**Background**

We build machine controls and servo cabinets, and sell through dealers who set up handling and arc-welding cells. They have no arm to offer with our cabinet. They need a floor-standing six-axis industrial robot arm. We turn, mill, grind, weld, work sheet metal and assemble in house. Suppliers nearby forge, mould, cut gears, heat-treat and cast all common metals, and drives come from catalogues.

**Goals**

- Payload 8 kg, with its centre of mass up to 100 mm in front of the tool face and 50 mm off its axis.
- Reach 1389 mm, from the base's turning axis to the wrist's bending axis.
- Speed at least 110°/s on the three main axes, and 240, 150 and 400°/s on the wrist's roll, bend and tool axes.
- Travel at least ±150° at the base, ±120° at the wrist's bend and ±300° at the tool.
- Repeatability ±0.08 mm.
- To reach between clamps, the forearm must stay inside a 100 mm circle from 100 to 300 mm behind the bending axis.
- Works cost of the arm, without cabinet, at most €9,000 at 300 arms a year.

**Constraints**

- Mass at most 210 kg; dealers place it with a small shop hoist.
- Dry workshop, two shifts a day.
- It stands on bed plates that dealers already stock, with four M16 threads on a 288 × 220 mm rectangle.
- Tool face to ISO 9409-1-50-4-M6.
- The cabinet has six 220 V servo drives of up to 1.5 kW and a 24 V brake supply. It connects through two floor cables, one for power and one for signals.
- Twelve user signal cores must be available on the upper arm, with a place to mount a wire feeder or valves.
- Every axis must hold its load when power fails. The three main axes need end stops that hold a stalled drive.

---

**Carrying 8 kg at full stretch**

The worst static case is the arm stretched out level. I set the shoulder 140 mm ahead of the base axis, the lower arm 505 mm long, and the wrist 738 mm ahead of the elbow and 90 mm above it. That reaches 140 + 505 + √(738² + 90²) = 1388.5 mm.

With the links at my estimated masses, the shoulder (J2) carries 9.81 × (28 × 0.25 + 24 × 0.51 + 10 × 0.96 + 3 × 1.33 + 8 × 1.49) ≈ 440 N m. The elbow (J3) carries about 147 N m. A 1.5 kW motor of 6 N m through a 121:1 cycloidal reducer gives J2 580 N m after losses, with peaks of 1500. A balancing spring would let that motor shrink, but I don't need one. J3 gets a 750 W motor and 121:1, for 230 N m.

J1 lifts nothing; it only accelerates. The stretched arm has about 55 kg m², so 490 N m brings it to 130°/s in a quarter of a second, leaving out the rotor. It takes the same 1.5 kW motor as J2, which saves a motor type.

Repeatability of 0.08 mm at this reach is 12 seconds of arc at J1. I therefore buy precision reducers with their own main bearings: cycloidal on the main axes, strain wave in the wrist.

**Where the wrist motors go**

The 100 mm circle decides the forearm. Two 60 mm motors side by side are already 120 mm wide, and one lying across is 135 mm with its shaft. Farther back on the forearm there would be room, but their cables would have to pass the roll axis. So both wrist motors sit in the elbow box and drive through the forearm: a 17 mm tube for the bend (J5) and a 9 mm rod inside it for the tool axis (J6). No cable passes the roll axis (J4). The price is a long gear train, and axes that turn each other, which the controller has to make up for.

The tube turns a mitre pair and an 80:1 unit. The rod turns a mitre pair, a short belt on the wrist's cheek, a second mitre pair and a 50:1 unit. J4 is a hollow 50:1 unit, driven by a 20 to 32 tooth belt, with both shafts running through its middle.

At 455°/s the rod turns at 3790 rpm. Held only at its ends, it would whirl near 1500 rpm. Two bronze bushes divide it into spans of about 280 mm and raise that to about 13,700 rpm, taking the tube round it as rigid. In fact the tube bends too: between bearings 540 mm apart, both whirl together near 7000 rpm, still well above 3790.

The payload at its limit, with the wrist's own weight, puts about 22 N m on J5 and J4. They are rated 24 and 39 N m. J6 sees 78 N × 0.05 m = 4 N m of its 11. J5 has the least to spare.

**Castings, and what 300 a year allows**

To stay within €9,000 at 300 arms a year, I do without dies for the three aluminium housings. All six large housings are sand castings, with draft and machining stock. Flat covers are laser-cut. Welded housings would need stress relief and still the same milling.

Base and turret are cast iron: their weight sits low and near the base axis, where it costs little motor torque. From the elbow outward I use A356 aluminium, since iron would make the same castings 2.7 times as heavy. The lower arm is ductile iron, because its thin walls take the blows at the stops.

When the forearm points forward, a sideways force at the tool twists the lower arm. An open channel is weak in twist. I close it into a cored box with walls of about 9 mm, roughly thirty times stiffer on the plain section, and run the conduit in a channel outside the box.

Each main axis has a hardened stop pin in a urethane sleeve. Going forward, the arm's flank meets the J2 pin on a lever of only √(140² − 119²) = 74 mm. Peak torque and weight, which is still about 395 N m at that angle with the forearm level, then press on it with (1500 + 395) / 0.074 ≈ 26 kN. Its boss is therefore a buttress, 68 mm wide, running from the shoulder drum down into the turret plate.

**Cables that turn with the joints**

A motor on the J1 axis would be simpler, but it would push the cables outside. I put it beside the axis, on a 21-tooth pinion driving the 79-tooth centre gear of a hollow reducer (122:1 in all). A fixed tube of 44 mm bore lines the middle and keeps grease off the cables.

From clamp to grommet the cables have about 1 m free: a slack loop round the inside of the base, then the rise. Over 170° that is 170°/m of twist; the cable is rated for 360. One branch ends at a connector block for the J1 and J2 motors. The other runs in conduit up the lower arm and bows over its head into the elbow. It is changed as one made-up loom. Sockets of different sizes keep power and encoder plugs apart.

**Putting it together, and getting back in**

The J1 reducer is bolted under the turret, the turret is set on the base, and eight M10 screws go up through the deck into the carrier. Then come the J1 motor, the J2 drive and the lower arm. The elbow is built on the bench with its J3 and J4 drives and hung on the arm. Hub and forearm follow. The two shafts slide in from the front, through a hole that a pressed cap closes. The wrist body goes on sideways, and a side plate closes the yoke.

The wrist motors stand on slotted plates, so their belts are tensioned from behind, under the rear cover. Once their pulleys are off, the J4 belt comes out through the hole of the shaft's tail bearing, whose holder unscrews. The encoder batteries sit behind the connector plate.

**Against the brief**

- Payload: met by rated torque on every axis when the arm holds it still. J5 is at about 92% on an estimated wrist mass, so the wrist must be weighed, and J5's mean torque in a cycle worked out. How fast it may cycle with this load is to be tested.
- Reach: met to within a millimetre, at 1388.5 mm.
- Speed: met, at 130°/s on the main axes and 270, 170 and 455°/s on the wrist. The J1 motor then turns at 2650 of its 3000 rpm, J4's at 3600 of 4500.
- Travel: met, at ±170°, ±135° and ±360°.
- Repeatability: to be tested. The 0.2 mm of play drawn in J1's gear mesh alone gives 0.2 / 59.25 / 32.54 × 1388.5 = 0.14 mm at the wrist, or ±0.07 of the ±0.08 allowed, so that mesh must first be made closer.
- Forearm: met; the bracket pad in that stretch needs a circle of 81 mm.
- Mass: met on estimate. My link masses add up to 188 kg of the 210 allowed; the 180 kg I specify must be corrected.
- Hoisting: met, with the arm folded. Three M10 eyes share the weight, and each is rated for 230 kg in a straight pull, or 170 kg with slings up to 45° off it (DIN 580). Two alone would carry 188 kg.
- Bed plate and tool face: met, with M16 clearance holes on 288 × 220 mm, and four M6 on a 50 mm circle round a 31.5 mm bore.
- Cabinet: met; the largest motors are 1.5 kW, and the back of the base has one power and one signal socket.
- User signals: met, with a 12-pole socket on the elbow and four M6 threads on its roof.
- Holding without power: every motor has a brake. J2's must hold 440 / 121 = 3.6 N m; to be tested. The wrist axes are held through their belts, so a torn belt lets them drop. The manual therefore has all four belts checked for wear and tension every six months and changed every two years, about 8000 hours in two shifts. It forbids reaching under a wrist that isn't propped.
- End stops: they are laid out to hold a stalled drive; to be tested, J2 forward first. They can't absorb a run at full speed. The controller has to brake before them, and after such a crash pin and casting need inspection. In case it fails to, each stop needs a deeper buffer that catches the loaded arm at full speed. That need is missed: the model has only the thin sleeves. For each axis I still have to work out the energy of arm and rotor, the buffer's stroke, the force on pin and casting, and the travel it costs, of which J1 can spare 20° at each end. The buffers must then be tried on all three axes before release.
- Two-shift life: to be tested. The life of reducers, gears and bearings is still to be calculated. The J1 loop has no life test yet. I estimate that the elbow conduit bends to about R54 at the top of J3's travel, against a rating of R50; its tightest bend is to be measured. An arm cover that reached 36 mm past the upper clip would rub on the moving conduit and wear it through. So the cover ends 4 mm below that clip, where the conduit is still held 2 mm beneath the sheet, and the conduit clears its edge at every angle of J3.
- Dry workshop: met. The base's bottom plate carries the cable loop but does not seal.
- Cost: not costed. Sand castings, laser-cut covers, catalogue drives and shared motor sizes serve it, but quotes and shop hours must be added up before release.

design.py (build123d, millimetres) builds the pieces and their assembly, and ends with product, the parts list, where each made piece names the folder of its shop programs. Its other words: bodies: what moves as one, the first standing still; joins: how the copies of a body hold; joints: a tree, each at 0 in the pose drawn; couples: gears, screws, belts and cables; cables: drawn only; order: each copy with the way it comes from, and how far; show: about six seconds of the product at work; stands: false if it is held, hung or bolted down; mounted: what a wall, door or bench holds; yearly: how many are made in a year; spec: the ratings, loads, sizes and flows of such a product; drives: what moves each axis; tools: tool points with their payload; unit: two parts of one bought reducer or screw. Part 1 of 4:

FILE: design.py
"""Six-axis industrial arm, 8 kg payload, 1389 mm reach, with a round forearm and a yoke wrist.

Every link has its own frame, in which the arm reaches toward -x. Castings are built in the frame of their link.
"""
import math
from functools import cache
from typing import NamedTuple

from build123d import *


# ---------------------------------------------------------------- axes and pose
SHOULDER_OFFSET, SHOULDER_HEIGHT = 140, 405
ARM_LENGTH, ELBOW_OFFSET, FOREARM_LENGTH, WRIST_LENGTH = 505, 90, 738, 143
POSE = {"J1": -20, "J2": 11, "J3": -47.5, "J4": 42, "J5": 46, "J6": 0}
# Each range is the axis's own; near the ends of J2 the controller also keeps the forearm off base and turret.
# J1, J2 and J3 meet buffered stops one to two degrees past each end.
LIMITS = {"J1": (-170, 170), "J2": (-120, 85), "J3": (-80, 155), "J4": (-180, 180), "J5": (-135, 135), "J6": (-360, 360)}

BASE = Location()
TURRET = Rot(0, 0, POSE["J1"])
ARM = TURRET * Pos(-SHOULDER_OFFSET, 0, SHOULDER_HEIGHT) * Rot(0, POSE["J2"], 0)
ELBOW = ARM * Pos(0, 0, ARM_LENGTH) * Rot(0, POSE["J3"], 0)
FOREARM = ELBOW * Pos(-FOREARM_LENGTH, 0, ELBOW_OFFSET) * Rot(POSE["J4"], 0, 0)
WRIST = FOREARM * Rot(0, POSE["J5"], 0)
FLANGE = WRIST * Rot(POSE["J6"], 0, 0)
LINKS = {"base": BASE, "turret": TURRET, "arm": ARM, "elbow": ELBOW, "forearm": FOREARM, "wrist": WRIST, "flange": FLANGE}

# ---------------------------------------------------------------- shop standards
X, Y, Z = Vector(1, 0, 0), Vector(0, 1, 0), Vector(0, 0, 1)
UP, DOWN = (Align.CENTER, Align.CENTER, Align.MIN), (Align.CENTER, Align.CENTER, Align.MAX)
DRAFT, STOCK, ALLOWANCE, LEAD_IN, SMALLEST_BORED = 1.5, 3, 6, 0.5, 15
EDGE_BREAK = 0.4  # on the open edges of milled flats
TOOLING_HOLE = 9  # takes an M8 stud of the milling fixture
ZERO_PIN = 5  # at zero, a pin passes a pair of holes across each joint; J4 and J6 take a gauge with two pins
SLIP, TIGHT = 0.03, 0.08  # off a spigot that slides in; onto one that is pressed in
NIP, CUP_NIP, SEAL_NIP = 0.01, 0.03, 0.2  # interference of a ball bearing's rings, a drawn needle cup, a shaft seal's rubber rim
SPIGOT_PLAY = 0.08  # off a turned spigot that enters a casting
EASE = 0.14  # onto a pilot bore that is too large for the boring head
THIN_SHEET, SHEET, PLATE = 1.9, 3.04, 4.76
PITCH = {3: 0.5, 4: 0.7, 5: 0.8, 6: 1, 8: 1.25, 10: 1.5, 12: 1.75}
FINE_PITCH, FINEST_PITCH = 1.5, 1  # collared plugs, glands and the user socket; taper plugs and motor plugs
CLEARANCE = {3: 3.4, 4: 4.5, 5: 5.5, 6: 6.6, 8: 9, 10: 11, 12: 13.5, 16: 18}
COUNTERBORE = {3: 6.5, 4: 8.2, 5: 10.2, 6: 11.5, 8: 15, 10: 17.5, 12: 20, 16: 32}
SPOT_FACE = {10: 27, 12: 20, 16: 25}
CAP_HEAD = {3: (5.5, 2.5), 4: (7, 3), 5: (8.5, 4), 6: (10, 5), 8: (13, 6), 10: (16, 8), 12: (18, 10)}  # ISO 4762: head, key
WASHERS = {"Washer M5": (5.3, 10, 1), "Sealing ring M6": (6.2, 10, 1), "Sealing ring M12": (12.2, 16, 1.5)}
BELT_PITCH, BELT_WIDTH = 5, 9  # HTD 5M
PULLEY_HUB, PULLEY_LENGTH = 8, 21
BELT_LINE = (PULLEY_HUB + PULLEY_LENGTH) / 2
SEAL_RAMP = 1.5, 4  # the cone that opens a seal's lip: height, length


class Bolts(NamedTuple):
    """Like screws on one link. Their heads or washers bear at points and look along out; sink is the counterbore, depth the tapped hole."""
    link: str
    points: list
    out: Vector
    size: int
    length: int
    grip: float
    sink: float = 0
    kind: str = "Screw"
    body: str = ""
    depth: float = 0
    washer: str = ""


class Bore(NamedTuple):
    """Steps (diameter, depth) down from a mouth."""
    mouth: Plane
    steps: list
    lead_in: bool = True


class Pins(NamedTuple):
    """Reamed holes; their mouths lie at points and look along out."""
    points: list
    out: Vector
    size: float
    depth: float


class Key(NamedTuple):
    """A square key, DIN 6885 A; depth is that of the shaft's keyway, rise that of the hub's."""
    width: int
    length: int
    depth: float
    rise: float


class Keyway(NamedTuple):
    """The seat of a key on the +x side of a shaft, with its middle at z."""
    key: Key
    shaft: float
    z: float

    @property
    def floor(self):
        return plane((self.shaft / 2 - self.key.depth, 0, self.z), X, Z)


class Facing(NamedTuple):
    """A machined flat: what stands on plane inside corners is cut away, up to height."""
    plane: Plane
    corners: list
    height: float = 12


class Turned(NamedTuple):
    """Steps (diameter, end) of the outside and the bore of a round piece, from z = start. A seal is pushed onto the diameter land."""
    start: float
    outside: list
    inside: list = []
    land: float = 0


class Motor(NamedTuple):
    frame: int
    length: int
    flange: int
    pilot: int
    circle: int
    screw: int
    shaft: int
    reach: int


class Flanged(NamedTuple):
    """A socket or fitting with a square flange, 3 thick, and four screws."""
    shell: float
    side: float
    pitch: float
    screw: int

    @property
    def holes(self):
        return grid(*[(-self.pitch / 2, self.pitch / 2)] * 2)


class Stop(NamedTuple):
    """A hardened pin; the part that stands out wears a buffer sleeve."""
    pin: int
    length: int
    sleeve: int
    proud: int


class Reducer(NamedTuple):
    """Heights count from the seat of the case's flange toward the output."""
    outer: int
    flange: int
    circle: int
    body: int
    below: float
    output: int
    height: int
    pilot: int


class Mitre(NamedTuple):
    module: float
    teeth: int
    face: float
    bore: int
    hub: int
    back: int


class Belt(NamedTuple):
    """Teeth of the driven pulley, the driving pulley and the belt."""
    driven: int
    driver: int
    teeth: int

    @property
    def centres(self):
        free = (self.teeth - (self.driven + self.driver) / 2) * BELT_PITCH
        step = (self.driven - self.driver) * BELT_PITCH / math.pi
        return (free + math.sqrt(free ** 2 - 2 * step ** 2)) / 4


def plane(origin, normal, x_dir=None):
    x_dir = x_dir or (Y if abs(normal.X) > 0.9 else X)
    return Plane(origin, x_dir - normal * x_dir.dot(normal), normal)


def polar(radius, angle):
    return radius * math.cos(math.radians(angle)), radius * math.sin(math.radians(angle))


def spots(on, points, height=0):
    return [on.from_local_coords((x, y, height)) for x, y in points]


def ring(on, circle, count, height=0, start=None):
    start = 180 / count if start is None else start
    return spots(on, [polar(circle / 2, start + 360 * k / count) for k in range(count)], height)


def grid(xs, ys):
    return [(x, y) for x in xs for y in ys]


def rect(x0, x1, y0, y1, radius=0):
    return [(x0, y0, radius), (x1, y0, radius), (x1, y1, radius), (x0, y1, radius)]


def square(side, radius=0):
    return rect(-side / 2, side / 2, -side / 2, side / 2, radius)


def flipped(on, height=0):
    return Plane(on.offset(height).origin, on.x_dir, -on.z_dir)


def stop_seat(at, out, stop):
    return Pins([Vector(at)], out, stop.pin - 2 * NIP, stop.length - stop.proud)


def motor_bolts(link, on, motor, length):
    return Bolts(link, ring(on, motor.circle, 4, -motor.flange), -on.z_dir, motor.screw, length, motor.flange)


# ---------------------------------------------------------------- bought drives
MAIN_MOTOR = Motor(130, 232, 14, 110, 145, 8, 22, 55)
J3_MOTOR = Motor(80, 140, 8, 70, 90, 5, 19, 35)
J4_MOTOR = Motor(90, 124, 8, 80, 100, 6, 14, 35)
WRIST_MOTOR = Motor(60, 105, 7, 50, 70, 4, 14, 30)
MOTOR_SOCKETS, SOCKET_REACH, PLUG_THREADS = (120, 212), 74, (23, 17)  # power, encoder: neither plug fits the other's socket
PLUG_RISE, PLUG_TAIL = 30, 42
LEAD_THREADS, LEAD_STUB, LEAD_RISE, LEAD_TAIL = (15, 12), 7, 9, 22  # the same on the four small motors
J4_SOCKETS = [(14, -58), (-14, -58)]
J1_UNIT = Reducer(222, 24, 208, 176, 8, 144, 54, 70)
J2_UNIT = Reducer(190, 22, 175, 160, 8, 136, 44, 50)
J3_UNIT = Reducer(133, 20, 123, 113, 8, 94, 40, 32)
J4_UNIT = Reducer(115, 9, 102, 90, 27.5, 76, 23, 0)
J5_UNIT = Reducer(96, 7, 86, 72, 12, 62, 22, 30)
J6_UNIT = Reducer(82, 15, 71, 56, 16, 58, 18, 40)
J4_BORE, J4_INPUT_END, J4_INPUT_DROP = 29, 42, 33.5
CRANK_GEAR_DROP, GEAR_FACE, O_RING_DROP, FLAT = 18, 12, 4, 1.5
J1_MODULE, PINION_TEETH, CENTRE_TEETH, BACKLASH = 1.5, 21, 79, 0.1
J1_CENTRES = J1_MODULE * (PINION_TEETH + CENTRE_TEETH) / 2
LARGE_MITRE, SMALL_MITRE = Mitre(1.5, 28, 7, 17, 27, 33), Mitre(1.25, 20, 5, 9, 17, 22)
J4_BELT, J5_BELT, J6_BELT, WRIST_BELT = Belt(32, 20, 77), Belt(24, 20, 66), Belt(20, 20, 64), Belt(16, 16, 41)
KEY_2, KEY_3, KEY_4, MOTOR_KEY = Key(2, 8, 1.2, 1), Key(3, 10, 1.8, 1.4), Key(4, 16, 2.5, 1.8), Key(5, 20, 3, 2.3)
LARGE_KEYWAY, SMALL_KEYWAY = Keyway(KEY_2, LARGE_MITRE.bore, 28.8), Keyway(KEY_3, SMALL_MITRE.bore, 16.5)  # under the mitre gears
BEARINGS = {"688": (8, 16, 5), "6803": (17, 26, 5), "6805": (25, 37, 7), "6812": (60, 78, 10)}  # all but the 6812 sealed on both sides
TUBE_SPACER, CROSS_SPACER, THRUST_WASHER = (17.1, 19.5, 2), (8.1, 10, 1), (9.1, 16, 2)
SHIM, WAVE_WASHER, WAVE_GAP, WAVE_FREE = (17.1, 24, 1), (17.2, 24, 0.3), 1, 1.8
TUBE_SEAL, MAIN_SEAL, J3_SEAL = (50, 72, 8), (40, 52, 7), (28, 40, 7)
O_RINGS, STRETCH = {"J1": J1_UNIT.body - 4, "J2": J2_UNIT.body - 4, "J3": J3_UNIT.body - 4, "Deck": J1_UNIT.pilot, "Drain": COUNTERBORE[8] - 4}, 0.5  # bores
SEAL_DEPTH, J3_SEAL_DEPTH = 15, 12  # below the motor's face
POWER_SOCKET, SIGNAL_SOCKET, INLET_FLANGE = Flanged(52, 63.5, 49.2, 4), Flanged(30, 42, 32, 3), Flanged(33, 42, 32, 4)
HARNESS, CONDUIT, INLET_LENGTH = 18, 25, 40
MAIN_STOP, J3_STOP, BUFFER_NIP = Stop(20, 60, 30, 27), Stop(16, 40, 25, 18), 0.5
GLAND_THREAD, GLAND_TAIL, GLAND_LENGTH, GLAND_NUT = 25, 11, 26, 6
CLIP_BAND, CLIP_REACH = 1.4, 20.5
POWER_CABLE, SIGNAL_CABLE = 10, 8  # of J1 and J2
# Rubber-lined P-clips for those two cables
BAND_WIDTH, BAND_GAUGE, BAND_BEND, BAND_HOLE, BAND_LEGS, BAND_REACH = 12, 0.8, 1.5, 5.3, 1.8, {POWER_CABLE: 13, SIGNAL_CABLE: 12.5}
LINER_WIDTH, LINER_WALL, LINER_LIP, LINER_RUN_AND_ARC = 14.4, 1.5, 0.8, {POWER_CABLE: (5.34, 285), SIGNAL_CABLE: (4.7, 281)}
GUIDE_WIDTH, GUIDE_FOOT, GUIDE_HEIGHT, GUIDE_EYE, GUIDE_BEND, GUIDE_HOLES = 38, 46, 78, (58, 25.5), 3, [(20, 0), (37, 0)]
GUIDE_SLOT = HARNESS + 1  # the made-up harness is laid in from the side

# ---------------------------------------------------------------- base
BASE_HEIGHT, FOOT_HEIGHT, TURRET_FLOOR = 172, 22, 176
BASE_FOOT = rect(-168, 168, -134, 134, 22)
BASE_DRUM = [(0, -STOCK), (157, -STOCK), (154, 118, 6), (148, 124, 4), (146.5, BASE_HEIGHT + STOCK), (0, BASE_HEIGHT + STOCK)]
BASE_NOSE, BASE_STOP = rect(-200, -100, -48, 48, 12), rect(130, 226, -13, 13, 6)
BASE_BOX = [(60, -86, 10), (165, -86, 10), (190, -103, 10), (236, -103, 6), (236, 103, 6), (190, 103, 10), (165, 86, 10), (60, 86, 10)]
BASE_NOSE_HEIGHT, BASE_BOX_HEIGHT, STOP_HEIGHT = 110, 122, 168
J1_SEAT = plane((0, 0, TURRET_FLOOR), -Z)
DECK_TOP, DECK_UNDER = TURRET_FLOOR - J1_UNIT.height, 104
BASE_RIBS = rect(-9, 9, -165, 165, 7)
BASE_PAD, BASE_PAD_ANGLE = rect(146, 160.5, -21, 21, 7), 234  # it runs down to the foot
BASE_WELL = [(0, DECK_TOP + STOCK), (75, DECK_TOP + STOCK), (78, DECK_TOP - 5, 3), (134, DECK_TOP - 5, 8), (136, 180), (0, 180)]
BASE_VAULT = [(0, -10), (143, -10), (141, DECK_UNDER, 10), (21, DECK_UNDER), (21, DECK_TOP + 8), (0, DECK_TOP + 8)]
BASE_TUNNEL = rect(60, 200, -73, 73, 10)
PANEL_ROOM = [(146, -72, 10), (170, -72, 10), (194, -91, 10), (217, -91, 10), (217, 91, 10), (194, 91, 10), (170, 72, 10), (146, 72, 10)]
DECK = plane((0, 0, DECK_TOP), Z)
DECK_GROOVE = 1.5  # squeezes a 2 mm cord by a quarter
DECK_BORE = Bore(DECK, [(J1_UNIT.pilot + 5.4, DECK_GROOVE), (J1_UNIT.pilot, 8.2), (48, 19)])
# From their clamps the three cables of J1 lie in a slack loop, clockwise along the vault's wall, and then rise into the tube
LOOP_START, LOOP_RADIUS, LOOP_ON_WALL = -45, 142, (135, 180, 225, 270)
BASE_GUIDE = plane((*polar(100, LOOP_START), DECK_UNDER + 2), -Z, Vector(*polar(1, LOOP_START - 90)))
BASE_GUIDE_FACE = Facing(BASE_GUIDE, rect(-4, GUIDE_FOOT + 4, -23, 23, 9), 4)
BASE_GUIDE_BOLTS = Bolts("base", spots(BASE_GUIDE, GUIDE_HOLES, SHEET), -Z, 5, 12, SHEET)
LOOP_CLIPS = {d: plane(spots(BASE_GUIDE, [(-15, -26 * side)])[0], -Z, BASE_GUIDE.y_dir * side) for d, side in ((POWER_CABLE, 1), (SIGNAL_CABLE, -1))}
LOOP_CLIP_FACE = Facing(BASE_GUIDE, rect(-28, 4, -34, 34, 9), 4)
LOOP_CLIP_BOLTS = Bolts("base", [p for d, clip in LOOP_CLIPS.items() for p in spots(clip, [(BAND_REACH[d], 0)], BAND_LEGS)],
                        -Z, 5, 12, BAND_LEGS, washer="Washer M5")
DECK_MOUTH, BUSH_BORE, BUSH_LENGTH, BUSH_FLANGE = plane((0, 0, DECK_UNDER), -Z), 43, 8, (56, 3)  # the cables bend over the bush's lip
# The loop rests on the bottom plate, which is sunk into the sole with its screws
BOTTOM, BOTTOM_RADIUS, BOTTOM_EAR, EAR_PLAY = plane((0, 0, 5), -Z), 140, rect(128, 164, -13, 13, 9), 0.3
BOTTOM_BOLTS = Bolts("base", ring(BOTTOM, 306, 4, THIN_SHEET), -Z, 4, 10, THIN_SHEET, kind="Button screw")
EAR_POCKETS = [Facing(plane(BOTTOM.origin, -Z, p), BOTTOM_EAR) for p in BOTTOM_BOLTS.points]
PANEL = plane((230, 0, 62), X)
PANEL_OUTLINE, PANEL_WINDOW = rect(-95, 95, -52, 52, 6), rect(-79, 79, -44, 44, 6)
BASE_SOLE = Facing(plane((0, 0, 0), -Z), square(470))
BASE_RIM = Facing(plane((0, 0, BASE_HEIGHT), Z), square(310))
DECK_FACE = Facing(DECK, square(180, 80), 6)
PANEL_FACE = Facing(PANEL, square(230))
ANCHORS = Bolts("base", spots(Plane.XY, grid((-144, 144), (-110, 110)), FOOT_HEIGHT - 2), Z, 16, 50, FOOT_HEIGHT - 2, 4)
DECK_BOLTS = Bolts("base", ring(DECK, 118, 8, -16), -Z, 10, 30, 16, 4)
PANEL_BOLTS = Bolts("base", spots(PANEL, grid((-87, 87), (-42, 42)), SHEET), X, 5, 12, SHEET)
# Spent J1 grease leaves through the carrier, down into the deck and out along a rib
DRAIN = plane((0, 0, 106), Vector(*polar(1, 45)), Z)
DRAIN_RIB, DRAIN_RADIUS, DRAIN_MOUTH = rect(-14, 8, -11, 11, 6), 52, 154.5
DRAIN_WELL = Bolts("base", [DRAIN.z_dir * DRAIN_RADIUS + Z * (DECK_TOP - DECK_GROOVE)], Z, 8, 0, 20, DECK_GROOVE)
DRAIN_WAY = Bolts("base", spots(DRAIN, [(0, 0)], DRAIN_MOUTH), DRAIN.z_dir, 8, 0, DRAIN_MOUTH - DRAIN_RADIUS)
DRAIN_PORT = Bolts("base", DRAIN_WAY.points, DRAIN.z_dir, 10, 8, 0, kind="Port plug", depth=14)
BASE_ZERO = Pins([Vector(171, 0, STOP_HEIGHT)], Z, ZERO_PIN, 10)
SOCKETS = [PANEL.offset(SHEET).shift_origin(p) for p in spots(PANEL, [(-48, 10), (14, 16)], SHEET)]
POWER_BOLTS = Bolts("base", spots(SOCKETS[0], POWER_SOCKET.holes, 3), X, POWER_SOCKET.screw, 6, 3)
SIGNAL_BOLTS = Bolts("base", spots(SOCKETS[1], SIGNAL_SOCKET.holes, 3), X, SIGNAL_SOCKET.screw, 6, 3)
EARTH_BOLT = Bolts("base", spots(PANEL, [(-54, -34)], -1), -X, 5, 12, 1)  # its outer end is the stud for the site's earth wire
BATTERY, BATTERY_SIZE = plane(spots(PANEL, [(2, -27)])[0], -X), (51, 29, 15)
BATTERY_PAD, PAD_SQUEEZED = (40, 14, 3), 2
CLAMP_ROOM = BATTERY_SIZE[0] + 1, BATTERY_SIZE[2] + PAD_SQUEEZED
CLAMP_WIDTH, CLAMP_SPAN, CLAMP_HOLES, CLAMP_SHEET, CLAMP_BEND = 14, 85, 75, THIN_SHEET, 2
CLAMP_BOLTS = Bolts("base", ring(BATTERY, CLAMP_HOLES, 2, CLAMP_SHEET, 0), -X, 3, 5, CLAMP_SHEET)
BOARD_SIZE, BOARD_HOLES, SPACER = (76, 28, 1.6), 66, 5
BOARD = plane(PANEL.origin + Vector(-SPACER, 61, 0), -X, Z)
BOARD_BOLTS = Bolts("base", ring(BOARD, BOARD_HOLES, 2, BOARD_SIZE[2], 0), -X, 3, 10, SPACER + BOARD_SIZE[2])
CABLE_TUBE = Turned(-8.2, [(J1_UNIT.pilot + TIGHT, -4.1), (TUBE_SEAL[0], 124)], [(44, 124)])

# ---------------------------------------------------------------- turret
TURRET_PLATE = [(0, TURRET_FLOOR - STOCK), (178, TURRET_FLOOR - STOCK), (178, 194, 5), (162, 196, 3), (157, 204, 4), (122, 208, 8), (118, 250, 10), (0, 258)]
TURRET_CHAMBER = [(0, 160), (85, 160), (85, 198, 3), (108, 200, 5), (106, 240, 8), (49, 244, 3), (48, 213, 2), (32, 213), (32, 235), (24, 235), (24, 252), (31, 259), (31, 302, 8), (0, 302)]
COLUMN = [(-46, 186, 9), (-46, 245, 20), (-58, 290, 30), (-38, 362, 20), (-140, 420, 20), (-232, 342, 20), (-168, 268, 50), (-166, 186, 9)]
SHOULDER = plane((-SHOULDER_OFFSET, 0, SHOULDER_HEIGHT), Y)
SHOULDER_DRUM = [(0, -61), (85, -61), (86, -53, 3), (114.5, 0), (112.5, 65), (0, 65)]
SHOULDER_CHAMBER = [(0, -70), (17, -70), (17, -40), (79, -40, 8), (103, -3, 5), (77, -3, 3), (77, 25), (94, 25), (94, 75), (0, 75)]
CABLE_BOX = [(8, 190, 9), (110, 186, 9), (127, 204, 9), (127, 258, 9), (90, 306, 9), (22, 306, 9), (8, 292, 9)]
CABLE_ROOM = [(24, 214, 6), (104, 214, 6), (110, 250, 6), (80, 290, 6), (40, 290, 6), (24, 272, 6)]
EYE_LUG, FAR_LUG, ZERO_LUG = rect(-247, -205, 416, 452, 6), rect(-48, 78, 190, 248, 10), rect(-149, -120, 174, 200, 6)
COLLAR, COLLAR_SECTOR = (99, 116), [(0, 0), (-160, 26), (-160, -160), (-14, -160)]  # guards the J2 motor from the front and below
COLUMN_RIB, DOME_BOSS, REAR_LUG = rect(-158, -145, 190, 270, 6), rect(-40, -18, 194, 220, 8), rect(112, 165, 186, 215, 6)
J1_STOP_RADIUS, J2_STOP_RADIUS = 170, 140
J1_STOP_BOSS = rect(-191, -158, TURRET_FLOOR - 2, 216, 5)
J2_STOP_BOSS = rect(-164, -96, 184, 312, 6)  # a buttress from the drum down into plate and dome
PINION_WELL = [(0, -12), (17, -12), (17, 104), (21, 108), (21, 134, 3), (0, 134)]
PINION_BRIDGE = rect(40, 120, -30, 30)  # carries the pinion's bearing
PEDESTAL_ROOM = rect(-6, 55, -103, -39, 27)
COLUMN_ROOM = rect(-153, -70, -43, 17, 10)
TUNNEL, TUNNEL_BORE = plane((74, 0, 274), Y), 25
TUBE_WAYS, TUNNEL_WAYS = [(-4, 11, HARNESS), (13, -4, POWER_CABLE), (2, -14, SIGNAL_CABLE)], [(5, -3, POWER_CABLE), (-6, 0, SIGNAL_CABLE)]  # x, y and diameter of each cable in its grommet
TUBE_MOUTH, GROMMET = plane((0, 0, 255), Z), 7
J1_MOTOR_ANGLE = -66
J1_MOUNT = plane((*polar(J1_CENTRES, J1_MOTOR_ANGLE), 325), -Z)
J2_MOUNT, J2_SEAT = SHOULDER.offset(-58), SHOULDER.offset(22)
MOTOR_STEPS = [(MAIN_MOTOR.pilot, 5), (MAIN_SEAL[1], SEAL_DEPTH), (44, 25)]
J1_MOTOR_BORE, J2_MOTOR_BORE = Bore(flipped(J1_MOUNT), MOTOR_STEPS), Bore(flipped(J2_MOUNT), MOTOR_STEPS)
J1_BORE = Bore(J1_SEAT, [(J1_UNIT.body + EASE, 10)])
CENTRE_BORE = Bore(plane((0, 0, 213), -Z), [(BEARINGS["6812"][1] + 2 * NIP, 12), (TUBE_SEAL[1], 26), (54, 46)])
PINION_NEEDLE, PINION_NEEDLE_SEAT = (35, 42, 20), 79  # next to the teeth, so that the motor's shaft carries torque only
PINION_BORE = Bore(flipped(J1_MOUNT, PINION_NEEDLE_SEAT - 2), [(PINION_NEEDLE[1] - CUP_NIP, PINION_NEEDLE[2] + 2), (38, 25.5)], lead_in=False)
J2_BORE = Bore(SHOULDER.offset(62), [(J2_UNIT.outer + 4, 40), (J2_UNIT.body + EASE, 50)])
TURRET_COVER = plane((0, -168, 0), -Y)
TURRET_COVER_OUTLINE = [(13, 197, 5), (112, 197, 5), (122, 208, 5), (122, 256, 5), (88, 301, 5), (24, 301, 5), (13, 290, 5)]
BLOCK = plane((68, -134, 232), -Y)
FAR_PAD = plane((14, 142, 242), Z)
# Three slings lift the robot, folded to J2 0 and J3 -75
EYES = [plane((-226, -58, 448), Z), plane((54, 142, 242), Z), plane((150, -17, 211), Z)]
TURRET_SOLE = Facing(J1_SEAT, square(400))
J1_MOTOR_FACE, J2_MOTOR_FACE = Facing(J1_MOTOR_BORE.mouth, rect(-70.5, 72, -90, 90)), Facing(J2_MOTOR_BORE.mouth, [(-66, -72, 8), (-25, -95, 8), (100, -95, 50), (100, 104, 8), (-66, 104, 8)], 4)
J2_RIM, TURRET_COVER_FACE = Facing(J2_BORE.mouth, square(236, 110), 4), Facing(TURRET_COVER, rect(-4, 138, 196, 316, 8), 3.5)
BLOCK_FACE, FAR_FACE = Facing(BLOCK, rect(-32, 32, -14, 14, 8), 4), Facing(FAR_PAD, rect(-72, 72, -19, 34, 8), 8)
J1_CASE_BOLTS = Bolts("turret", ring(J1_SEAT, J1_UNIT.circle, 8, J1_UNIT.flange), -Z, 8, 35, J1_UNIT.flange)
J2_CASE_BOLTS = Bolts("turret", ring(J2_SEAT, J2_UNIT.circle, 12, J2_UNIT.flange), Y, 8, 35, J2_UNIT.flange)
J1_MOTOR_BOLTS, J2_MOTOR_BOLTS = motor_bolts("turret", J1_MOUNT, MAIN_MOTOR, 25), motor_bolts("turret", J2_MOUNT, MAIN_MOTOR, 25)
TURRET_COVER_BOLTS = Bolts("turret", spots(TURRET_COVER, [(22, 205), (110, 207), (98, 277), (27, 289)], SHEET), -Y, 4, 10, SHEET, kind="Button screw")
BLOCK_BOLTS = Bolts("turret", ring(BLOCK, 48, 2, 4, 0), -Y, 3, 10, 4)
STOP_SEATS = [stop_seat((-J1_STOP_RADIUS, 0, TURRET_FLOOR), -Z, MAIN_STOP), stop_seat(J2_BORE.mouth.origin - Z * J2_STOP_RADIUS, Y, MAIN_STOP)]
J2_ZERO = Vector(18, 0, 103)  # from the axis
TURRET_ZEROS = [Pins([BASE_ZERO.points[0] + Z * (TURRET_FLOOR - STOP_HEIGHT)], -Z, ZERO_PIN, 23), Pins([J2_BORE.mouth.origin + J2_ZERO], Y, ZERO_PIN, 10)]
LEAD_WALL = plane((CABLE_BOX[0][0], 0, 0), Vector(*polar(1, 180 + DRAFT)), Z)
LEAD_GLANDS = Bolts("turret", spots(LEAD_WALL, [(229, -153), (259, -153)]), LEAD_WALL.z_dir, 20, 9, 0, kind="Lead gland", depth=17)
LEAD_WAYS, LEAD_GLAND_LENGTH = [(3.5, 0, 8), (-4.5, 0, 6)], 22
TURRET_HOLES = Bolts("turret", [Vector(-134, -115, 200), Vector(118, 118, 200)], Z, 8, 0, 24)  # tooling holes
EYE_BOLTS = Bolts("turret", [e.origin for e in EYES], Z, 10, 17, 0, 6, "Lifting eye")
J1_PLUGS = Bolts("turret", [Vector(60, 42, 251), Vector(26, 68, 251)], Z, 12, 12, 0, 5, "Grease plug", depth=12, washer="Sealing ring M12")
J2_PLUGS = Bolts("turret", ring(J2_MOUNT, 166, 2, 0, -68), -Y, 12, 12, 0, kind="Grease plug", depth=38, washer="Sealing ring M12")
GUIDE = plane((-42, 144, 242), Z)
GUIDE_BOLTS = Bolts("turret", spots(GUIDE, GUIDE_HOLES, SHEET), Z, 5, 12, SHEET)
PINION_END = J1_MOUNT.origin.Z - TURRET_FLOOR - CRANK_GEAR_DROP - 1
# Teeth, journal and set screws are smaller than the seal's land, and pass its lip without touching.
PINION = Turned(6, [(MAIN_SEAL[0], 22), (PINION_NEEDLE[0], 102), (24, PINION_END - GEAR_FACE - 2), (J1_MODULE * (PINION_TEETH + 2), PINION_END)],
                [(MAIN_MOTOR.shaft, MAIN_MOTOR.reach), (6.6, MAIN_MOTOR.reach + 18), (11.5, PINION_END)], MAIN_SEAL[0])
PINION_SCREWS = Bolts("turret", [J1_MOUNT.from_local_coords((MAIN_MOTOR.shaft / 2 - FLAT + 8, 0, z)) for z in (30, 45)], X, 6, 8, 0, kind="Set screw", body="J1 rotor", depth=12)
J1_END_BOLT = Bolts("turret", spots(J1_MOUNT, [(0, 0)], MAIN_MOTOR.reach + 18), -Z, 6, 30, 18, body="J1 rotor", washer="Sealing ring M6")
J2_END_BOLT = Bolts("turret", spots(J2_MOUNT, [(0, 0)], MAIN_MOTOR.reach + 18), Y, 6, 30, 18, body="J2 rotor", washer="Sealing ring M6")

# ---------------------------------------------------------------- lower arm
ARM_FRONT, ARM_BACK, ARM_HUB, ARM_TOP, ARM_WALL = -104, 40, 109, 76, 9
ARM_INNER, ARM_OUTER, ARM_STEP = 85, 150, 188
ARM_SIDE = [(118, -130), (118, 70), (ARM_OUTER + STOCK, 150), (ARM_OUTER + STOCK, 380), (120, 450), (120, 600), (170, 600), (170, -130)]
ARM_RAMP = [(60, -130), (90, -130), (90, ARM_STEP + 22), (60, ARM_STEP - 10)]
# Between its hubs the arm is a cored box, stiff against twist; the conduit lies in the channel outside it
ARM_FLOOR, ARM_BOX = 121, (68, 442)
ARM_CORE_HOLES, ARM_CORE_HOLE = [(-32, 122), (-32, 406)], 30
ARM_LEDGE, ARM_TAB = rect(-62, ARM_BACK - 2, 349, 381, 4), rect(-97, -89, 88, 115, 3)
ARM_STRIKER = [(90, 6), (148, 6, 5), (148, 26, 8), (90, 50)]  # meets the J2 stop going back; the front flank meets it going forward
ARM_ROOT, ARM_HEAD = plane((0, 22 + J2_UNIT.height, 0), -Y), plane((0, 82, ARM_LENGTH), -Y)
ARM_MIDDLE = (ARM_FRONT + ARM_BACK) / 2
ARM_COVER, ARM_PANEL = plane((ARM_MIDDLE, ARM_OUTER, 265), Y), plane((ARM_MIDDLE + 4, 83, 270), -Y)
ARM_COVER_OUTLINE, ARM_PANEL_OUTLINE, ARM_WINDOW = rect(-69, 69, -60, 112, 6), rect(-42, 42, -60, 60, 4), rect(-24, 24, -42, 42, 10)  # the cover ends below the upper clip, past which the conduit moves with J3
ARM_ROOT_BORE, ARM_HEAD_BORE = Bore(ARM_ROOT, [(J2_UNIT.pilot, 5)]), Bore(ARM_HEAD, [(J3_UNIT.pilot, 5)])
ARM_ROOT_FACE, ARM_HEAD_FACE = Facing(ARM_ROOT, square(170)), Facing(ARM_HEAD, square(130))
ARM_PANEL_FACE, ARM_COVER_FACE = Facing(ARM_PANEL, rect(-52, 52, -65, 68, 8), 5), Facing(ARM_COVER, square(300))
ARM_STUDS = Bolts("arm", spots(ARM_PANEL, grid((-13, 13), (-30, 30)), ARM_PANEL.origin.Y - ARM_FLOOR), Y, 8, 0, ARM_WALL)  # tooling holes
ARM_ROOT_BOLTS = Bolts("arm", ring(ARM_ROOT, 100, 6, -18), Y, 12, 35, 18, 5)
ARM_HEAD_BOLTS = Bolts("arm", ring(ARM_HEAD, 68, 6, -16), Y, 10, 30, 16, 5)
ARM_COVER_BOLTS = Bolts("arm", spots(ARM_COVER, grid((-61, 61), (-48, 26, 100)), SHEET), Y, 4, 10, SHEET, kind="Button screw")
ARM_PANEL_BOLTS = Bolts("arm", spots(ARM_PANEL, grid((-34, 34), (-52, 52)), THIN_SHEET), -Y, 4, 10, THIN_SHEET, kind="Button screw", depth=12)
J3_STOP_SEAT = stop_seat((-30, ARM_INNER - 4, 365), -Y, J3_STOP)
J3_PORTS = Bolts("arm", spots(ARM_HEAD, [(0, 0), (-34, 0)], -18), Y, 10, 8, 0, kind="Port plug", depth=21)  # grease goes in and out through the carrier
J3_ZERO = Vector(0, 0, -80)  # from the axis
ARM_ZEROS = Pins([J2_ZERO + Y * ARM_FLOOR, J3_ZERO + (0, ARM_FLOOR, ARM_LENGTH)], Y, ZERO_PIN, 54)
CLIPS = [plane((ARM_MIDDLE, ARM_FLOOR + 0.5, z), Y) for z in (205, 335)]
CLIP_FACES = [Facing(c, rect(CLIP_REACH - 13, CLIP_REACH + 13, -13, 13, 9), 5) for c in CLIPS]
CLIP_BOLTS = Bolts("arm", [p for c in CLIPS for p in spots(c, [(CLIP_REACH, 0)], 2 * CLIP_BAND)], Y, 5, 12, 2 * CLIP_BAND, washer="Washer M5")
GAUGE_HOLES = Bolts("arm", [Vector(-78, 69, 106), Vector(-68, 69, 122), Vector(-56, 69, 110)], -Y, 5, 4, 0)  # for a dial gauge's bracket

# ---------------------------------------------------------------- elbow
ELBOW_BOX = [(-62, 0, 8), (119.8, 0, 8), (119.8, 183, 8), (10, 183, 60), (-62, 174, 12)]
ELBOW_SECTION = [(-170, -10), (60, -10), (60, 182, 46), (0, 184), (-158, 180, 8), (-170, 168, 8)]
MOTOR_BOX = [(-92, 43, 9), (-92, -65, 9), (-5, -89, 30), (43, -85, 20), (81, -55, 20), (88, -16, 20), (88, 80, 10), (-58, 80, 9), (-58, 43, 4)]
MOTOR_HATCH = [(-73, 27, 6), (-73, -51, 6), (-4, -70, 20), (36, -67, 12), (64, -45, 12), (70, -14, 12), (70, 62, 6), (-42, 62, 6), (-42, 44, 3), (-50, 27, 3)]
SIDE_COVER_OUTLINE = [(-84, 38, 4), (-84, -62, 4), (-5, -84, 26), (41, -80, 16), (77, -52, 16), (83, -16, 16), (83, 75, 6), (-53, 75, 4), (-53, 38, 6)]
ELBOW_ROOM = [(-163, 12, 6), (48, 10, 6), (48, 175, 38), (-163, 173, 12)]
ROOF_SLOPE = [(-50, 166), (20, 176), (-50, 190)]
MOTOR_ROOM = [(-72, 24, 6), (-72, -54, 6), (-4, -77, 20), (39, -74, 12), (71, -49, 12), (77, -14, 12), (77, 66, 6), (-43, 66, 6), (-43, 44, 3), (-51, 24, 3)]
BARREL_ROOM = [(0, 30), (42, 30), (42, 56), (60, 66, 6), (68, 113, 5), (42, 113), (42, 134), (56, 134), (56, 162), (0, 162)]
J3_BOSS = [(0, 12), (66.5, 12, 1), (66.5, 22), (75, 26, 3), (75, 80), (0, 80)]
J3_OPENING = [(0, 0), (53, 0), (53, 31), (65.5, 31), (65.5, 90), (0, 90)]
BARREL_RADIUS, ELBOW_HUB, ELBOW_BACK, J3_PILOT = 76, 78, 114, 112
BARREL = [(0, 40), (BARREL_RADIUS - 20, 40), (BARREL_RADIUS, 60, 10), (BARREL_RADIUS, 144, 6), (BARREL_RADIUS - 9, 150 + STOCK), (0, 150 + STOCK)]
J4_AXIS = plane((0, 0, ELBOW_OFFSET), -X)
J3_MOUNT, J3_SEAT, J4_SEAT = plane((0, -14, 0), Y), plane((0, 82 - J3_UNIT.height, 0), Y), J4_AXIS.offset(131)
J4_WAY, J5_WAY, J6_WAY = (Vector(0, *polar(1, 180 - angle)) for angle in (12, 24, -9))  # from the forearm's axis to each motor
J4_MOUNT = plane(Vector(-56, 0, ELBOW_OFFSET) + J4_WAY * J4_BELT.centres, X)
BACK = plane((ELBOW_BACK, 0, ELBOW_OFFSET), X)
J5_MOUNT, J6_MOUNT = plane(BACK.origin + J5_WAY * J5_BELT.centres, X), plane(BACK.origin + J6_WAY * J6_BELT.centres, X)
J4_RUN, J5_RUN, J6_RUN = (plane((x, 0, ELBOW_OFFSET), X, way) for x, way in ((-28.5, J4_WAY), (129.5, J5_WAY), (144.5, J6_WAY)))  # belt planes
SIDE_COVER, JUNCTION, INLET = plane((0, -173, 0), -Y), plane((-85, -119, -11), -X), plane((-10, 56, 132), Y)
LOWER_STRIKER, UPPER_STRIKER, UPPER_STRIKER_ANGLE = rect(-149, -124, 18.5, 70, 3.5), rect(-38, -11.5, 128, 158, 5), 36  # they meet the J3 stop
ZERO_BOSS = rect(-9, 9, -88, -70, 6)
ROOF, ROOF_PADS = plane((0, -12, 186), Z), [rect(-22, 28, 170, 189, 4), rect(56, 84, 170, 189, 4)]  # for a wire feeder or valves
ROOF_FACE = Facing(ROOF, rect(-40, 100, -50, 50))
ROOF_HOLES = Bolts("elbow", spots(ROOF, grid((16, 70), (-8, 24))), Z, 6, 8, 0, kind="Set screw", depth=13)  # blanked until then
BOW_RADIUS, BOW_LEAD, BOW_LEAN, BOW_ARC = 78, 60, 10, 120  # the conduit bows out over the arm's head, with slack for all of J3, and runs straight into the inlet
HANGER_DROP = 18  # the hanger holds the harness 40 above the turning shafts
HANGER_BOLT = Bolts("elbow", spots(ROOF, [(INLET.origin.X, 0)]), Z, 6, 25, 19)
HANGER = plane(HANGER_BOLT.points[0] - Z * (HANGER_BOLT.grip + HANGER_DROP), Z)
J3_BORE = Bore(plane((0, 78, 0), Y), [(J3_UNIT.outer + 4, 50), (J3_PILOT + EASE, 67)])
J3_ADAPTER = Turned(0, [(J3_PILOT - SLIP, 42), (J3_UNIT.outer, 56)], [(J3_MOTOR.pilot, 4), (J3_SEAL[1], J3_SEAL_DEPTH), (34, 16), (100, 46), (J3_UNIT.body, 56)])
J4_SEAT_BORE = Bore(J4_AXIS.offset(150), [(J4_UNIT.outer + 3, 19), (J4_UNIT.body, 38)])
J4_MOTOR_BORE = Bore(flipped(J4_MOUNT), [(J4_MOTOR.pilot + 2, 4), (50, 14)], lead_in=False)  # the motor slides in it to tension its belt
TAIL_HOLE, TAIL_SEAT = 40, -9  # with the holder drawn out, the J4 belt passes through this hole and over the shafts' end
TAIL_HOLDER = Turned(-12, [(TAIL_HOLE - SPIGOT_PLAY, 0), (60, 3)], [(23, TAIL_SEAT), (26 - NIP, -3), (30, 3)])
TAIL_CIRCLE = 51
TAIL_BOLTS = Bolts("elbow", ring(BACK, TAIL_CIRCLE, 4, 3, 0), X, 4, 12, 3, depth=13)
JACKING_THREADS = Bolts("elbow", ring(BACK, TAIL_CIRCLE, 2, 3, 45), X, 4, 12, 0, depth=3)
TAIL_BORE, INLET_BORE = Bore(BACK, [(TAIL_HOLE, 13)]), Bore(INLET, [(INLET_FLANGE.shell + 1, 12)])
J3_RIM = Facing(J3_BORE.mouth, square(170))
J4_RIM, J4_MOTOR_FACE = Facing(J4_SEAT_BORE.mouth, square(170)), Facing(J4_MOTOR_BORE.mouth, rect(-60, 46, -47, 72, 8), 8)
BACK_FACE, SIDE_FACE = Facing(BACK, rect(-190, 80, -110, 110)), Facing(SIDE_COVER, square(210))
JUNCTION_FACE, INLET_FACE = Facing(JUNCTION, rect(-70, 52, -62, 66, 8), 9), Facing(INLET, square(48, 8), 5)
J3_CASE_BOLTS = Bolts("elbow", ring(J3_SEAT, J3_UNIT.circle, 12, J3_UNIT.flange), Y, 5, 45, J3_UNIT.flange + 14, depth=16)
J4_CASE_BOLTS = Bolts("elbow", ring(J4_SEAT, J4_UNIT.circle, 12, J4_UNIT.flange), -X, 4, 20, J4_UNIT.flange)

J3_MOTOR_BOLTS, J4_MOTOR_BOLTS = motor_bolts("elbow", J3_MOUNT, J3_MOTOR, 16), motor_bolts("elbow", J4_MOUNT, J4_MOTOR, 16)._replace(size=5, washer="Washer M5")
J5_MOTOR_BOLTS, J6_MOTOR_BOLTS = motor_bolts("elbow", J5_MOUNT, WRIST_MOTOR, 12), motor_bolts("elbow", J6_MOUNT, WRIST_MOTOR, 12)
J3_END_BOLT = Bolts("elbow", spots(J3_MOUNT, [(0, 0)], J3_MOTOR.reach + 18), Y, 6, 30, 18, body="J3 rotor", washer="Sealing ring M6")
MOTOR_PLATE_OUTLINE = [(x * i, y * j, 3) for i, j in ((1, 1), (-1, -1)) for x, y in ((-38, -30.5), (38, -30.5), (51, -18), (51, 18))]
PLATE_SLOTS = grid((-42, 42), (-11, 11))
J5_PLATE_BOLTS, J6_PLATE_BOLTS = (Bolts("elbow", spots(m, PLATE_SLOTS, PLATE), X, 5, 12, PLATE, depth=12, washer="Washer M5") for m in (J5_MOUNT, J6_MOUNT))
SIDE_COVER_BOLTS = Bolts("elbow", spots(SIDE_COVER, [(-78, 32), (-78, -56), (6, -76), (76, -8), (75, 68), (-46, 68)], SHEET), -Y, 4, 10, SHEET, kind="Button screw")
REAR_COVER_OUTLINE = [(-166, -82, 10), (56, -82, 10), (56, 87, 44), (-166, 87, 10)]
REAR_COVER_SIDE, REAR_COVER_DEPTH, REAR_COVER_SLOPE, COVER_WALL = 60, 92, 32, 4.5
REAR_EARS = [(-158, -74), (-158, 79), (48, -74), (37, 68)]
REAR_COVER_BOLTS = Bolts("elbow", spots(BACK, REAR_EARS, 5.5), X, 5, 16, 5.5, 4, depth=16)
JUNCTION_OUTLINE, JUNCTION_DEPTH, JUNCTION_EDGE = square(99, 7), 36, 3
JUNCTION_POCKETS = [Facing(plane((0, 0, 29), -Z), rect(-x, x, -y, y, 9), 29) for x, y in ((46, 33), (33, 46))]
JUNCTION_BOLTS = Bolts("elbow", spots(JUNCTION, grid((-41, 41), (-41, 41)), 28), -X, 4, 35, 28, 9)
USER_SOCKET = Bolts("elbow", spots(JUNCTION, [(24, 10)], JUNCTION_DEPTH - 1), -X, 16, 8, 0, 2, "User socket", depth=9)
JUNCTION_BORE = Bore(plane(spots(JUNCTION, [(24, 10)])[0], -X), [(28, 14)])
HATCH, HATCH_LUGS = plane((0, -167, 0), -Y), [rect(-90, -41.5, -14, 14, 3), rect(41.5, 90, -14, 14, 3)]  # the J3 motor comes out between them
LUG_HOLES = Bolts("elbow", spots(HATCH, grid((-47, 47), (-7, 7))), -Y, 6, 0, 8)  # tooling holes
J4_LEADS = Bolts("elbow", spots(J4_MOUNT, J4_SOCKETS), -X, 16, 0, 14)  # plain holes for the motor's sockets
ELBOW_ZEROS = [Pins([J3_BORE.mouth.origin + J3_ZERO], Y, ZERO_PIN, 10), Pins([Vector(-136, BARREL_RADIUS, ELBOW_OFFSET)], Y, ZERO_PIN, 8)]
COVER_RIM = Facing(plane((0, 0, 0), -Z), square(360))
MOTOR_PLATE_BORE = Bore(plane((0, 0, 0), -Z), [(WRIST_MOTOR.pilot, PLATE)])
INLET_BOLTS = Bolts("elbow", spots(INLET, INLET_FLANGE.holes, 3), Y, INLET_FLANGE.screw, 12, 3)
SLEEVE_SEAT = flipped(J4_SEAT, -J4_INPUT_DROP)
SLEEVE_KEYWAY = Keyway(KEY_4, 28, 65)
SLEEVE = Turned(-3, [(J4_BORE - SLIP, 0), (J4_INPUT_END, 5), (SLEEVE_KEYWAY.shaft - SLIP, 76)], [(20, 76)])
SLEEVE_BOLTS = Bolts("elbow", ring(SLEEVE_SEAT, 35.5, 6, 5), X, 3, 10, 5, body="J4 input", depth=5.8)

# ---------------------------------------------------------------- forearm
ROOT = plane((526, 0, 0), X)
HUB_SEAT = plane((FOREARM_LENGTH + J4_SEAT.origin.X - J4_UNIT.height, 0, 0), -X)
HUB_LENGTH, HUB_PILOT = HUB_SEAT.origin.X - ROOT.origin.X, 74
MIDDLE_SEAT = 4.5  # of the J5 tube's middle bearing
HUB = Turned(-2, [(120, HUB_LENGTH), (HUB_PILOT - SPIGOT_PLAY, HUB_LENGTH + 4)], [(J4_UNIT.output, 0), (23, MIDDLE_SEAT), (26 - NIP, 10), (67, HUB_LENGTH + 4)])
NECK_ROWS = [(10, 29, 29), (32, 29, 23), (55, 29.5, 19.5), (80, 30, 19.5), (105, 30.5, 21.5), (140, 31.2, 27), (170, 31.8, 31), (195, 32.5, 32.5)]  # x, half width, half height
TUBE = [(0, 195), (32.5, 195), (40.6, 475), (0, 475)]
COLLAR_START, ROOT_FLANGE, ROOT_RADIUS, GROOVE_RADIUS, GROOVE_WIDTH = 465, 12, 57, 41.5, 6
HEAD = [(0, -36), (37.2, -36), (38.7, 22, 8), (57, 32, 5), (59, 48), (58.4, 72), (0, 72)]
BELL_LIP = [(46, 27.5), (58.5, 29, 2.5), (60, 38, 2), (55, 42)]
TUBE_RIBS = ((340, 34, 5), (COLLAR_START + 4, 48.5, 7))  # x, reach, half width
TUBE_ROOM = [(0, -45), (19, -45), (19, 18), (10, 26), (10, 46), (13.5, 50), (14, 100), (25.5, 180), (31, 360), (34, 440), (34, 540), (0, 540)]
BELL_ROOM = [(0, 0), (17, 0), (20, 36), (33, 36), (33, 49), (46, 49), (46, 78), (0, 78)]
TUBE_PADS, PAD_HEIGHT = (174, 329), 39
J5_SEAT, NEAR_AXIS = plane((0, 46, 0), Y), plane((0, 0, 0), -Y)
CARTRIDGE = Turned(23, [(30 - SLIP, 31), (46, 35), (28, 39), (25 + NIP, 46)], [(16 + NIP, 28), (13.5, 41), (16 + NIP, 46)])
CROSS_SHAFT = Turned(10, [(SMALL_MITRE.bore - NIP, SMALL_MITRE.back), (8 + NIP / 2, 46.5), (8 - NIP, 68)])
CROSS_KEYWAYS = [SMALL_KEYWAY, Keyway(KEY_2, 8, 61)]
HEAD_CAP = Turned(25, [(48 + TIGHT, 29), (20, 35)])
# Grease goes in at the cap and out at the top of the head; the cap's thread also takes a puller
CAP_PORT = Bolts("forearm", [-X * HEAD_CAP.outside[-1][1]], -X, 10, 8, 0, kind="Port plug", depth=10)
HEAD_PORT = Bolts("forearm", [Z * 38.5], Z, 10, 8, 0, kind="Port plug", depth=21)
ROOT_BORE = Bore(ROOT, [(HUB_PILOT, 5)])
BELL_BORE = Bore(J5_SEAT.offset(20), [(J5_UNIT.outer + 3, 20), (J5_UNIT.body, 33), (47, 56)])
CARTRIDGE_BORE = Bore(NEAR_AXIS.offset(31), [(30, 20)])
NOSE_BORE = Bore(plane((-47, 0, 0), -X), [(48, 22), (45.5, 71), (31, 81), (26 - NIP, 87), (23, 94)])
ROOT_FACE, BELL_FACE, CARTRIDGE_FACE = Facing(ROOT, square(130)), Facing(BELL_BORE.mouth, square(130)), Facing(CARTRIDGE_BORE.mouth, square(84, 40))
HEAD_LAND, HEAD_RELIEF = 23, 1.5  # round the cartridge's seat the head is cut back, clear of the wrist
PAD_FACES = [Facing(plane((x, 0, PAD_HEIGHT), Z), square(30)) for x in TUBE_PADS]
PAD_HOLES = Bolts("forearm", [f.plane.origin for f in PAD_FACES], Z, 6, 8, 0, kind="Set screw", depth=16)  # for hose brackets, blanked until then
HUB_ZERO = Pins(spots(HUB_SEAT, [(HUB.outside[0][0] / 2, 0)], 8), Y, ZERO_PIN, 8)
BELL_ZERO = Pins(spots(BELL_BORE.mouth, [(-54, 0)]), Y, ZERO_PIN, 8)
HUB_BOLTS = Bolts("forearm", ring(HUB_SEAT, 57, 12, 10), -X, 4, 16, 10)
ROOT_BOLTS = Bolts("forearm", ring(ROOT, 96, 8, -ROOT_FLANGE), -X, 6, 20, ROOT_FLANGE)
J5_CASE_BOLTS = Bolts("forearm", ring(J5_SEAT, J5_UNIT.circle, 8, J5_UNIT.flange), Y, 4, 16, J5_UNIT.flange)
HEAD_CARTRIDGE_BOLTS = Bolts("forearm", ring(NEAR_AXIS, 38, 4, 35), -Y, 3, 10, 4)
SHAFT_AXIS = plane((0, 0, 0), X)
TUBE_STOCK, TUBE_WALL, ROD_STOCK = 17.462, 2.6, 9.525
NEEDLE, STEADY, ROD_SEAL, REAR_CUP_DEPTH = (9, 13, 10), (9, 12, 14), (9, 13, 3), 13.5
TUBE_END = FOREARM_LENGTH + J5_RUN.origin.X + PULLEY_LENGTH - BELT_LINE
ROD_END = FOREARM_LENGTH + J6_RUN.origin.X + BELT_LINE
# The tube slides in its three bearings. A wave washer at the tail draws its gear against the front one and takes up the housing's growth.
J5_TUBE = Turned(24, [(17 - NIP, TUBE_END)],
                 [(NEEDLE[1] - CUP_NIP, 24 + NEEDLE[2]), (TUBE_STOCK - 2 * TUBE_WALL, TUBE_END - REAR_CUP_DEPTH), (NEEDLE[1] - CUP_NIP, TUBE_END)])
J6_ROD = Turned(10, [(NEEDLE[0], ROD_END)])
STEADIES = [J5_TUBE.start + round((TUBE_END - J5_TUBE.start) * k / 3) for k in (1, 2)]  # the rod whirls at 13700 rpm and turns 3790
GLUE_HOLE = 2  # lets retaining compound in to each steady bush
TUBE_KEYWAYS, ROD_KEYWAYS = [LARGE_KEYWAY, LARGE_KEYWAY._replace(z=TUBE_END - 16.5)], [SMALL_KEYWAY, SMALL_KEYWAY._replace(z=ROD_END - 13)]

# ---------------------------------------------------------------- wrist
WRIST_CENTRES = 61.5  # leaves 2 mm of belt for the idler to take up
CROSS_AXIS = plane((-WRIST_CENTRES, 0, 0), -Y)
J6_AXIS = plane((0, 0, 0), -X)
WRIST_FRONT, CHEEK, CHEEK_RADIUS = J6_AXIS.offset(100), NEAR_AXIS.offset(47), 34
J6_SEAT, BRIDGE = J6_AXIS.offset(112), J5_SEAT.offset(J5_UNIT.height)
WRIST_CONE = [(0, 52), (16, 52), (54, 90, 6), (54, 106), (0, 106)]
CHEEK_PLAN = rect(-98, 40, -50, -32.2)
BRIDGE_PLAN = rect(-103, -64, 10, 71, 6)
GEAR_CASE = [(0, -22), (19, -20, 6), (19, 12), (24, 21), (25, 36), (0, 36)]
WRIST_RUN = plane(NEAR_AXIS.offset(47 + BELT_LINE).origin, -Y, -X)
IDLER_THROW = math.sqrt((WRIST_BELT.centres - WRIST_CENTRES / 2) ** 2 - (WRIST_CENTRES / 2) ** 2)
IDLER, IDLER_RACE, ECCENTRICITY = plane(spots(CHEEK, [(-WRIST_CENTRES / 2, -IDLER_THROW)])[0], -Y), (10, 12, 10), 2
ECCENTRIC = Turned(0, [(11.5, BELT_LINE - IDLER_RACE[2] / 2), (IDLER_RACE[0] + NIP, BELT_LINE + IDLER_RACE[2] / 2)])
TOMMY_HOLE = Pins(spots(IDLER, [(-ECCENTRIC.outside[0][0] / 2, 0)], 4.5), -X, 3, 4)  # a pin in it turns the eccentric
IDLER_BOLT = Bolts("wrist", spots(IDLER, [(ECCENTRICITY, 0)], ECCENTRIC.outside[-1][1]), -Y, 3, 30, ECCENTRIC.outside[-1][1])
SUPPORT_BORE = Bore(flipped(NEAR_AXIS, 32), [(48, 6.5), (37 + 2 * NIP, 16)])  # the outer ring floats, so the yoke closes without thrust
GASKET_PLAY = 0.2  # round the cartridge's flange, which shuts the belt room with liquid gasket on its rim
CROSS_BORE = Bore(CROSS_AXIS.offset(47), [(CARTRIDGE.outside[1][0] + GASKET_PLAY, 16), (30, 62)])
J6_BORE = Bore(WRIST_FRONT, [(64, 6), (30, 39)])
BELT_COVER_RADII, BELT_COVER_DEPTH, BELT_ROOM, BELT_COVER_EDGE = (33, 26.5), 27, (17, 24), 8
CHEEK_FACE = Facing(CHEEK, rect(-89, 50, -50, 50, 8), 10)
BRIDGE_FACE, WRIST_FACE = Facing(BRIDGE, square(230)), Facing(WRIST_FRONT, square(170))
SIDE_PLATE_RADIUS, SIDE_PLATE_END, SIDE_PLATE_THICK, SIDE_PLATE_EDGE = 58, (-92, 16, 8), 12, 5
SIDE_PLATE_BORE = Bore(plane((0, 0, 0), -Z), [(J5_UNIT.pilot, 5)])
J6_RING = Turned(-3, [(64 - SPIGOT_PLAY, 0), (108, 12)], [(J6_UNIT.body, 8), (J6_UNIT.body + 3, 12)])
TOOL_SEAT = J6_SEAT.offset(J6_UNIT.height)
TOOL_FACE = WRIST_LENGTH + TOOL_SEAT.origin.X
TOOL_FLANGE = Turned(-2, [(J6_UNIT.pilot - SLIP, 0), (63, TOOL_FACE)], [(9, 3), (31.5, TOOL_FACE)])  # ISO 9409-1-50-4-M6
TOOL_CIRCLE = 50
TOOL_DOWEL = Pins(spots(TOOL_SEAT, [(0, TOOL_CIRCLE / 2)], TOOL_FACE), -X, 6, TOOL_FACE + 2)
PLATE_ZERO = Pins([BELL_ZERO.points[0] + BRIDGE.origin - BELL_BORE.mouth.origin], -Y, ZERO_PIN, SIDE_PLATE_THICK + 1)
RING_ZERO, FLANGE_ZERO = (Pins(spots(seat, [(piece.outside[1][0] / 2, 0)], 6), Y, ZERO_PIN, 6) for seat, piece in ((WRIST_FRONT, J6_RING), (TOOL_SEAT, TOOL_FLANGE)))
WRIST_CARTRIDGE_BOLTS = Bolts("wrist", ring(CROSS_AXIS, 38, 4, 35), -Y, 3, 10, 4)
J5_OUTPUT_BOLTS = Bolts("wrist", ring(BRIDGE, 48, 8, 7.5), Y, 4, 16, 7.5, 5)
BRIDGE_BOLTS = Bolts("wrist", spots(BRIDGE, grid((-88, -73), (-12, 12)), 6.5), Y, 5, 16, 6.5, 6)
DOWEL = 4, 12
BRIDGE_DOWELS = Pins(spots(BRIDGE, [(-93, 0), (-71, 0)]), Y, DOWEL[0], 7)
# The inner dowel places the side plate; the outer one clocks it, in a slot that lies in line with both
PLATE_DOWEL = Pins(BRIDGE_DOWELS.points[1:], -Y, DOWEL[0], 6)
DOWEL_SLOT, DOWEL_SLOT_LENGTH = plane(BRIDGE.to_local_coords(BRIDGE_DOWELS.points[0]), -Z), 6
WRIST_PORTS = [Bolts("wrist", [Vector(-62, 0, 26.3 * side)], Vector(1, 0, side).normalized(), 10, 8, 0, kind="Port plug", depth=24) for side in (1, -1)]
BELT_COVER_BOLTS = Bolts("wrist", spots(CHEEK, [(28, 0), (-40, 24), (-12, -27)], 14), -Y, 3, 20, 14, 14)
J6_RING_BOLTS = Bolts("wrist", ring(J6_SEAT, 95, 12), -X, 4, 20, 12)
J6_CASE_BOLTS = Bolts("wrist", ring(J6_SEAT, J6_UNIT.circle, 8, 12), -X, 3, 20, 12, 4)
TOOL_THREADS = Bolts("flange", ring(TOOL_SEAT, TOOL_CIRCLE, 4, TOOL_FACE), -X, 6, 10, 0, depth=TOOL_FACE)
TOOL_BOLTS = Bolts("flange", ring(TOOL_SEAT, 22, 6, 3), -X, 4, 12, 5)

# Every screw is set with thread locker, which also seals the holes that open into a grease room.
# Covers, cartridges and the wrist's reducers are bedded on liquid gasket.
FASTENINGS = [DECK_BOLTS, BASE_GUIDE_BOLTS, PANEL_BOLTS, POWER_BOLTS, SIGNAL_BOLTS, EARTH_BOLT, CLAMP_BOLTS, BOARD_BOLTS, DRAIN_PORT,
              J1_CASE_BOLTS, J2_CASE_BOLTS, J1_MOTOR_BOLTS, J2_MOTOR_BOLTS, TURRET_COVER_BOLTS, BLOCK_BOLTS, LEAD_GLANDS, EYE_BOLTS,
              J1_PLUGS, J2_PLUGS, GUIDE_BOLTS, J1_END_BOLT, J2_END_BOLT, PINION_SCREWS,
              ARM_ROOT_BOLTS, ARM_HEAD_BOLTS, ARM_COVER_BOLTS, ARM_PANEL_BOLTS, J3_PORTS, CLIP_BOLTS,
              J3_CASE_BOLTS, J4_CASE_BOLTS, J3_MOTOR_BOLTS, J4_MOTOR_BOLTS, J5_MOTOR_BOLTS, J6_MOTOR_BOLTS, J3_END_BOLT, HANGER_BOLT, ROOF_HOLES,
              J5_PLATE_BOLTS, J6_PLATE_BOLTS, SIDE_COVER_BOLTS, REAR_COVER_BOLTS, JUNCTION_BOLTS, USER_SOCKET, SLEEVE_BOLTS, INLET_BOLTS,
              TAIL_BOLTS, HUB_BOLTS, ROOT_BOLTS, J5_CASE_BOLTS, HEAD_CARTRIDGE_BOLTS, PAD_HOLES, CAP_PORT, HEAD_PORT,
              WRIST_CARTRIDGE_BOLTS, J5_OUTPUT_BOLTS, BRIDGE_BOLTS, BELT_COVER_BOLTS, J6_RING_BOLTS, J6_CASE_BOLTS, IDLER_BOLT, *WRIST_PORTS, TOOL_BOLTS,
              LOOP_CLIP_BOLTS, BOTTOM_BOLTS]
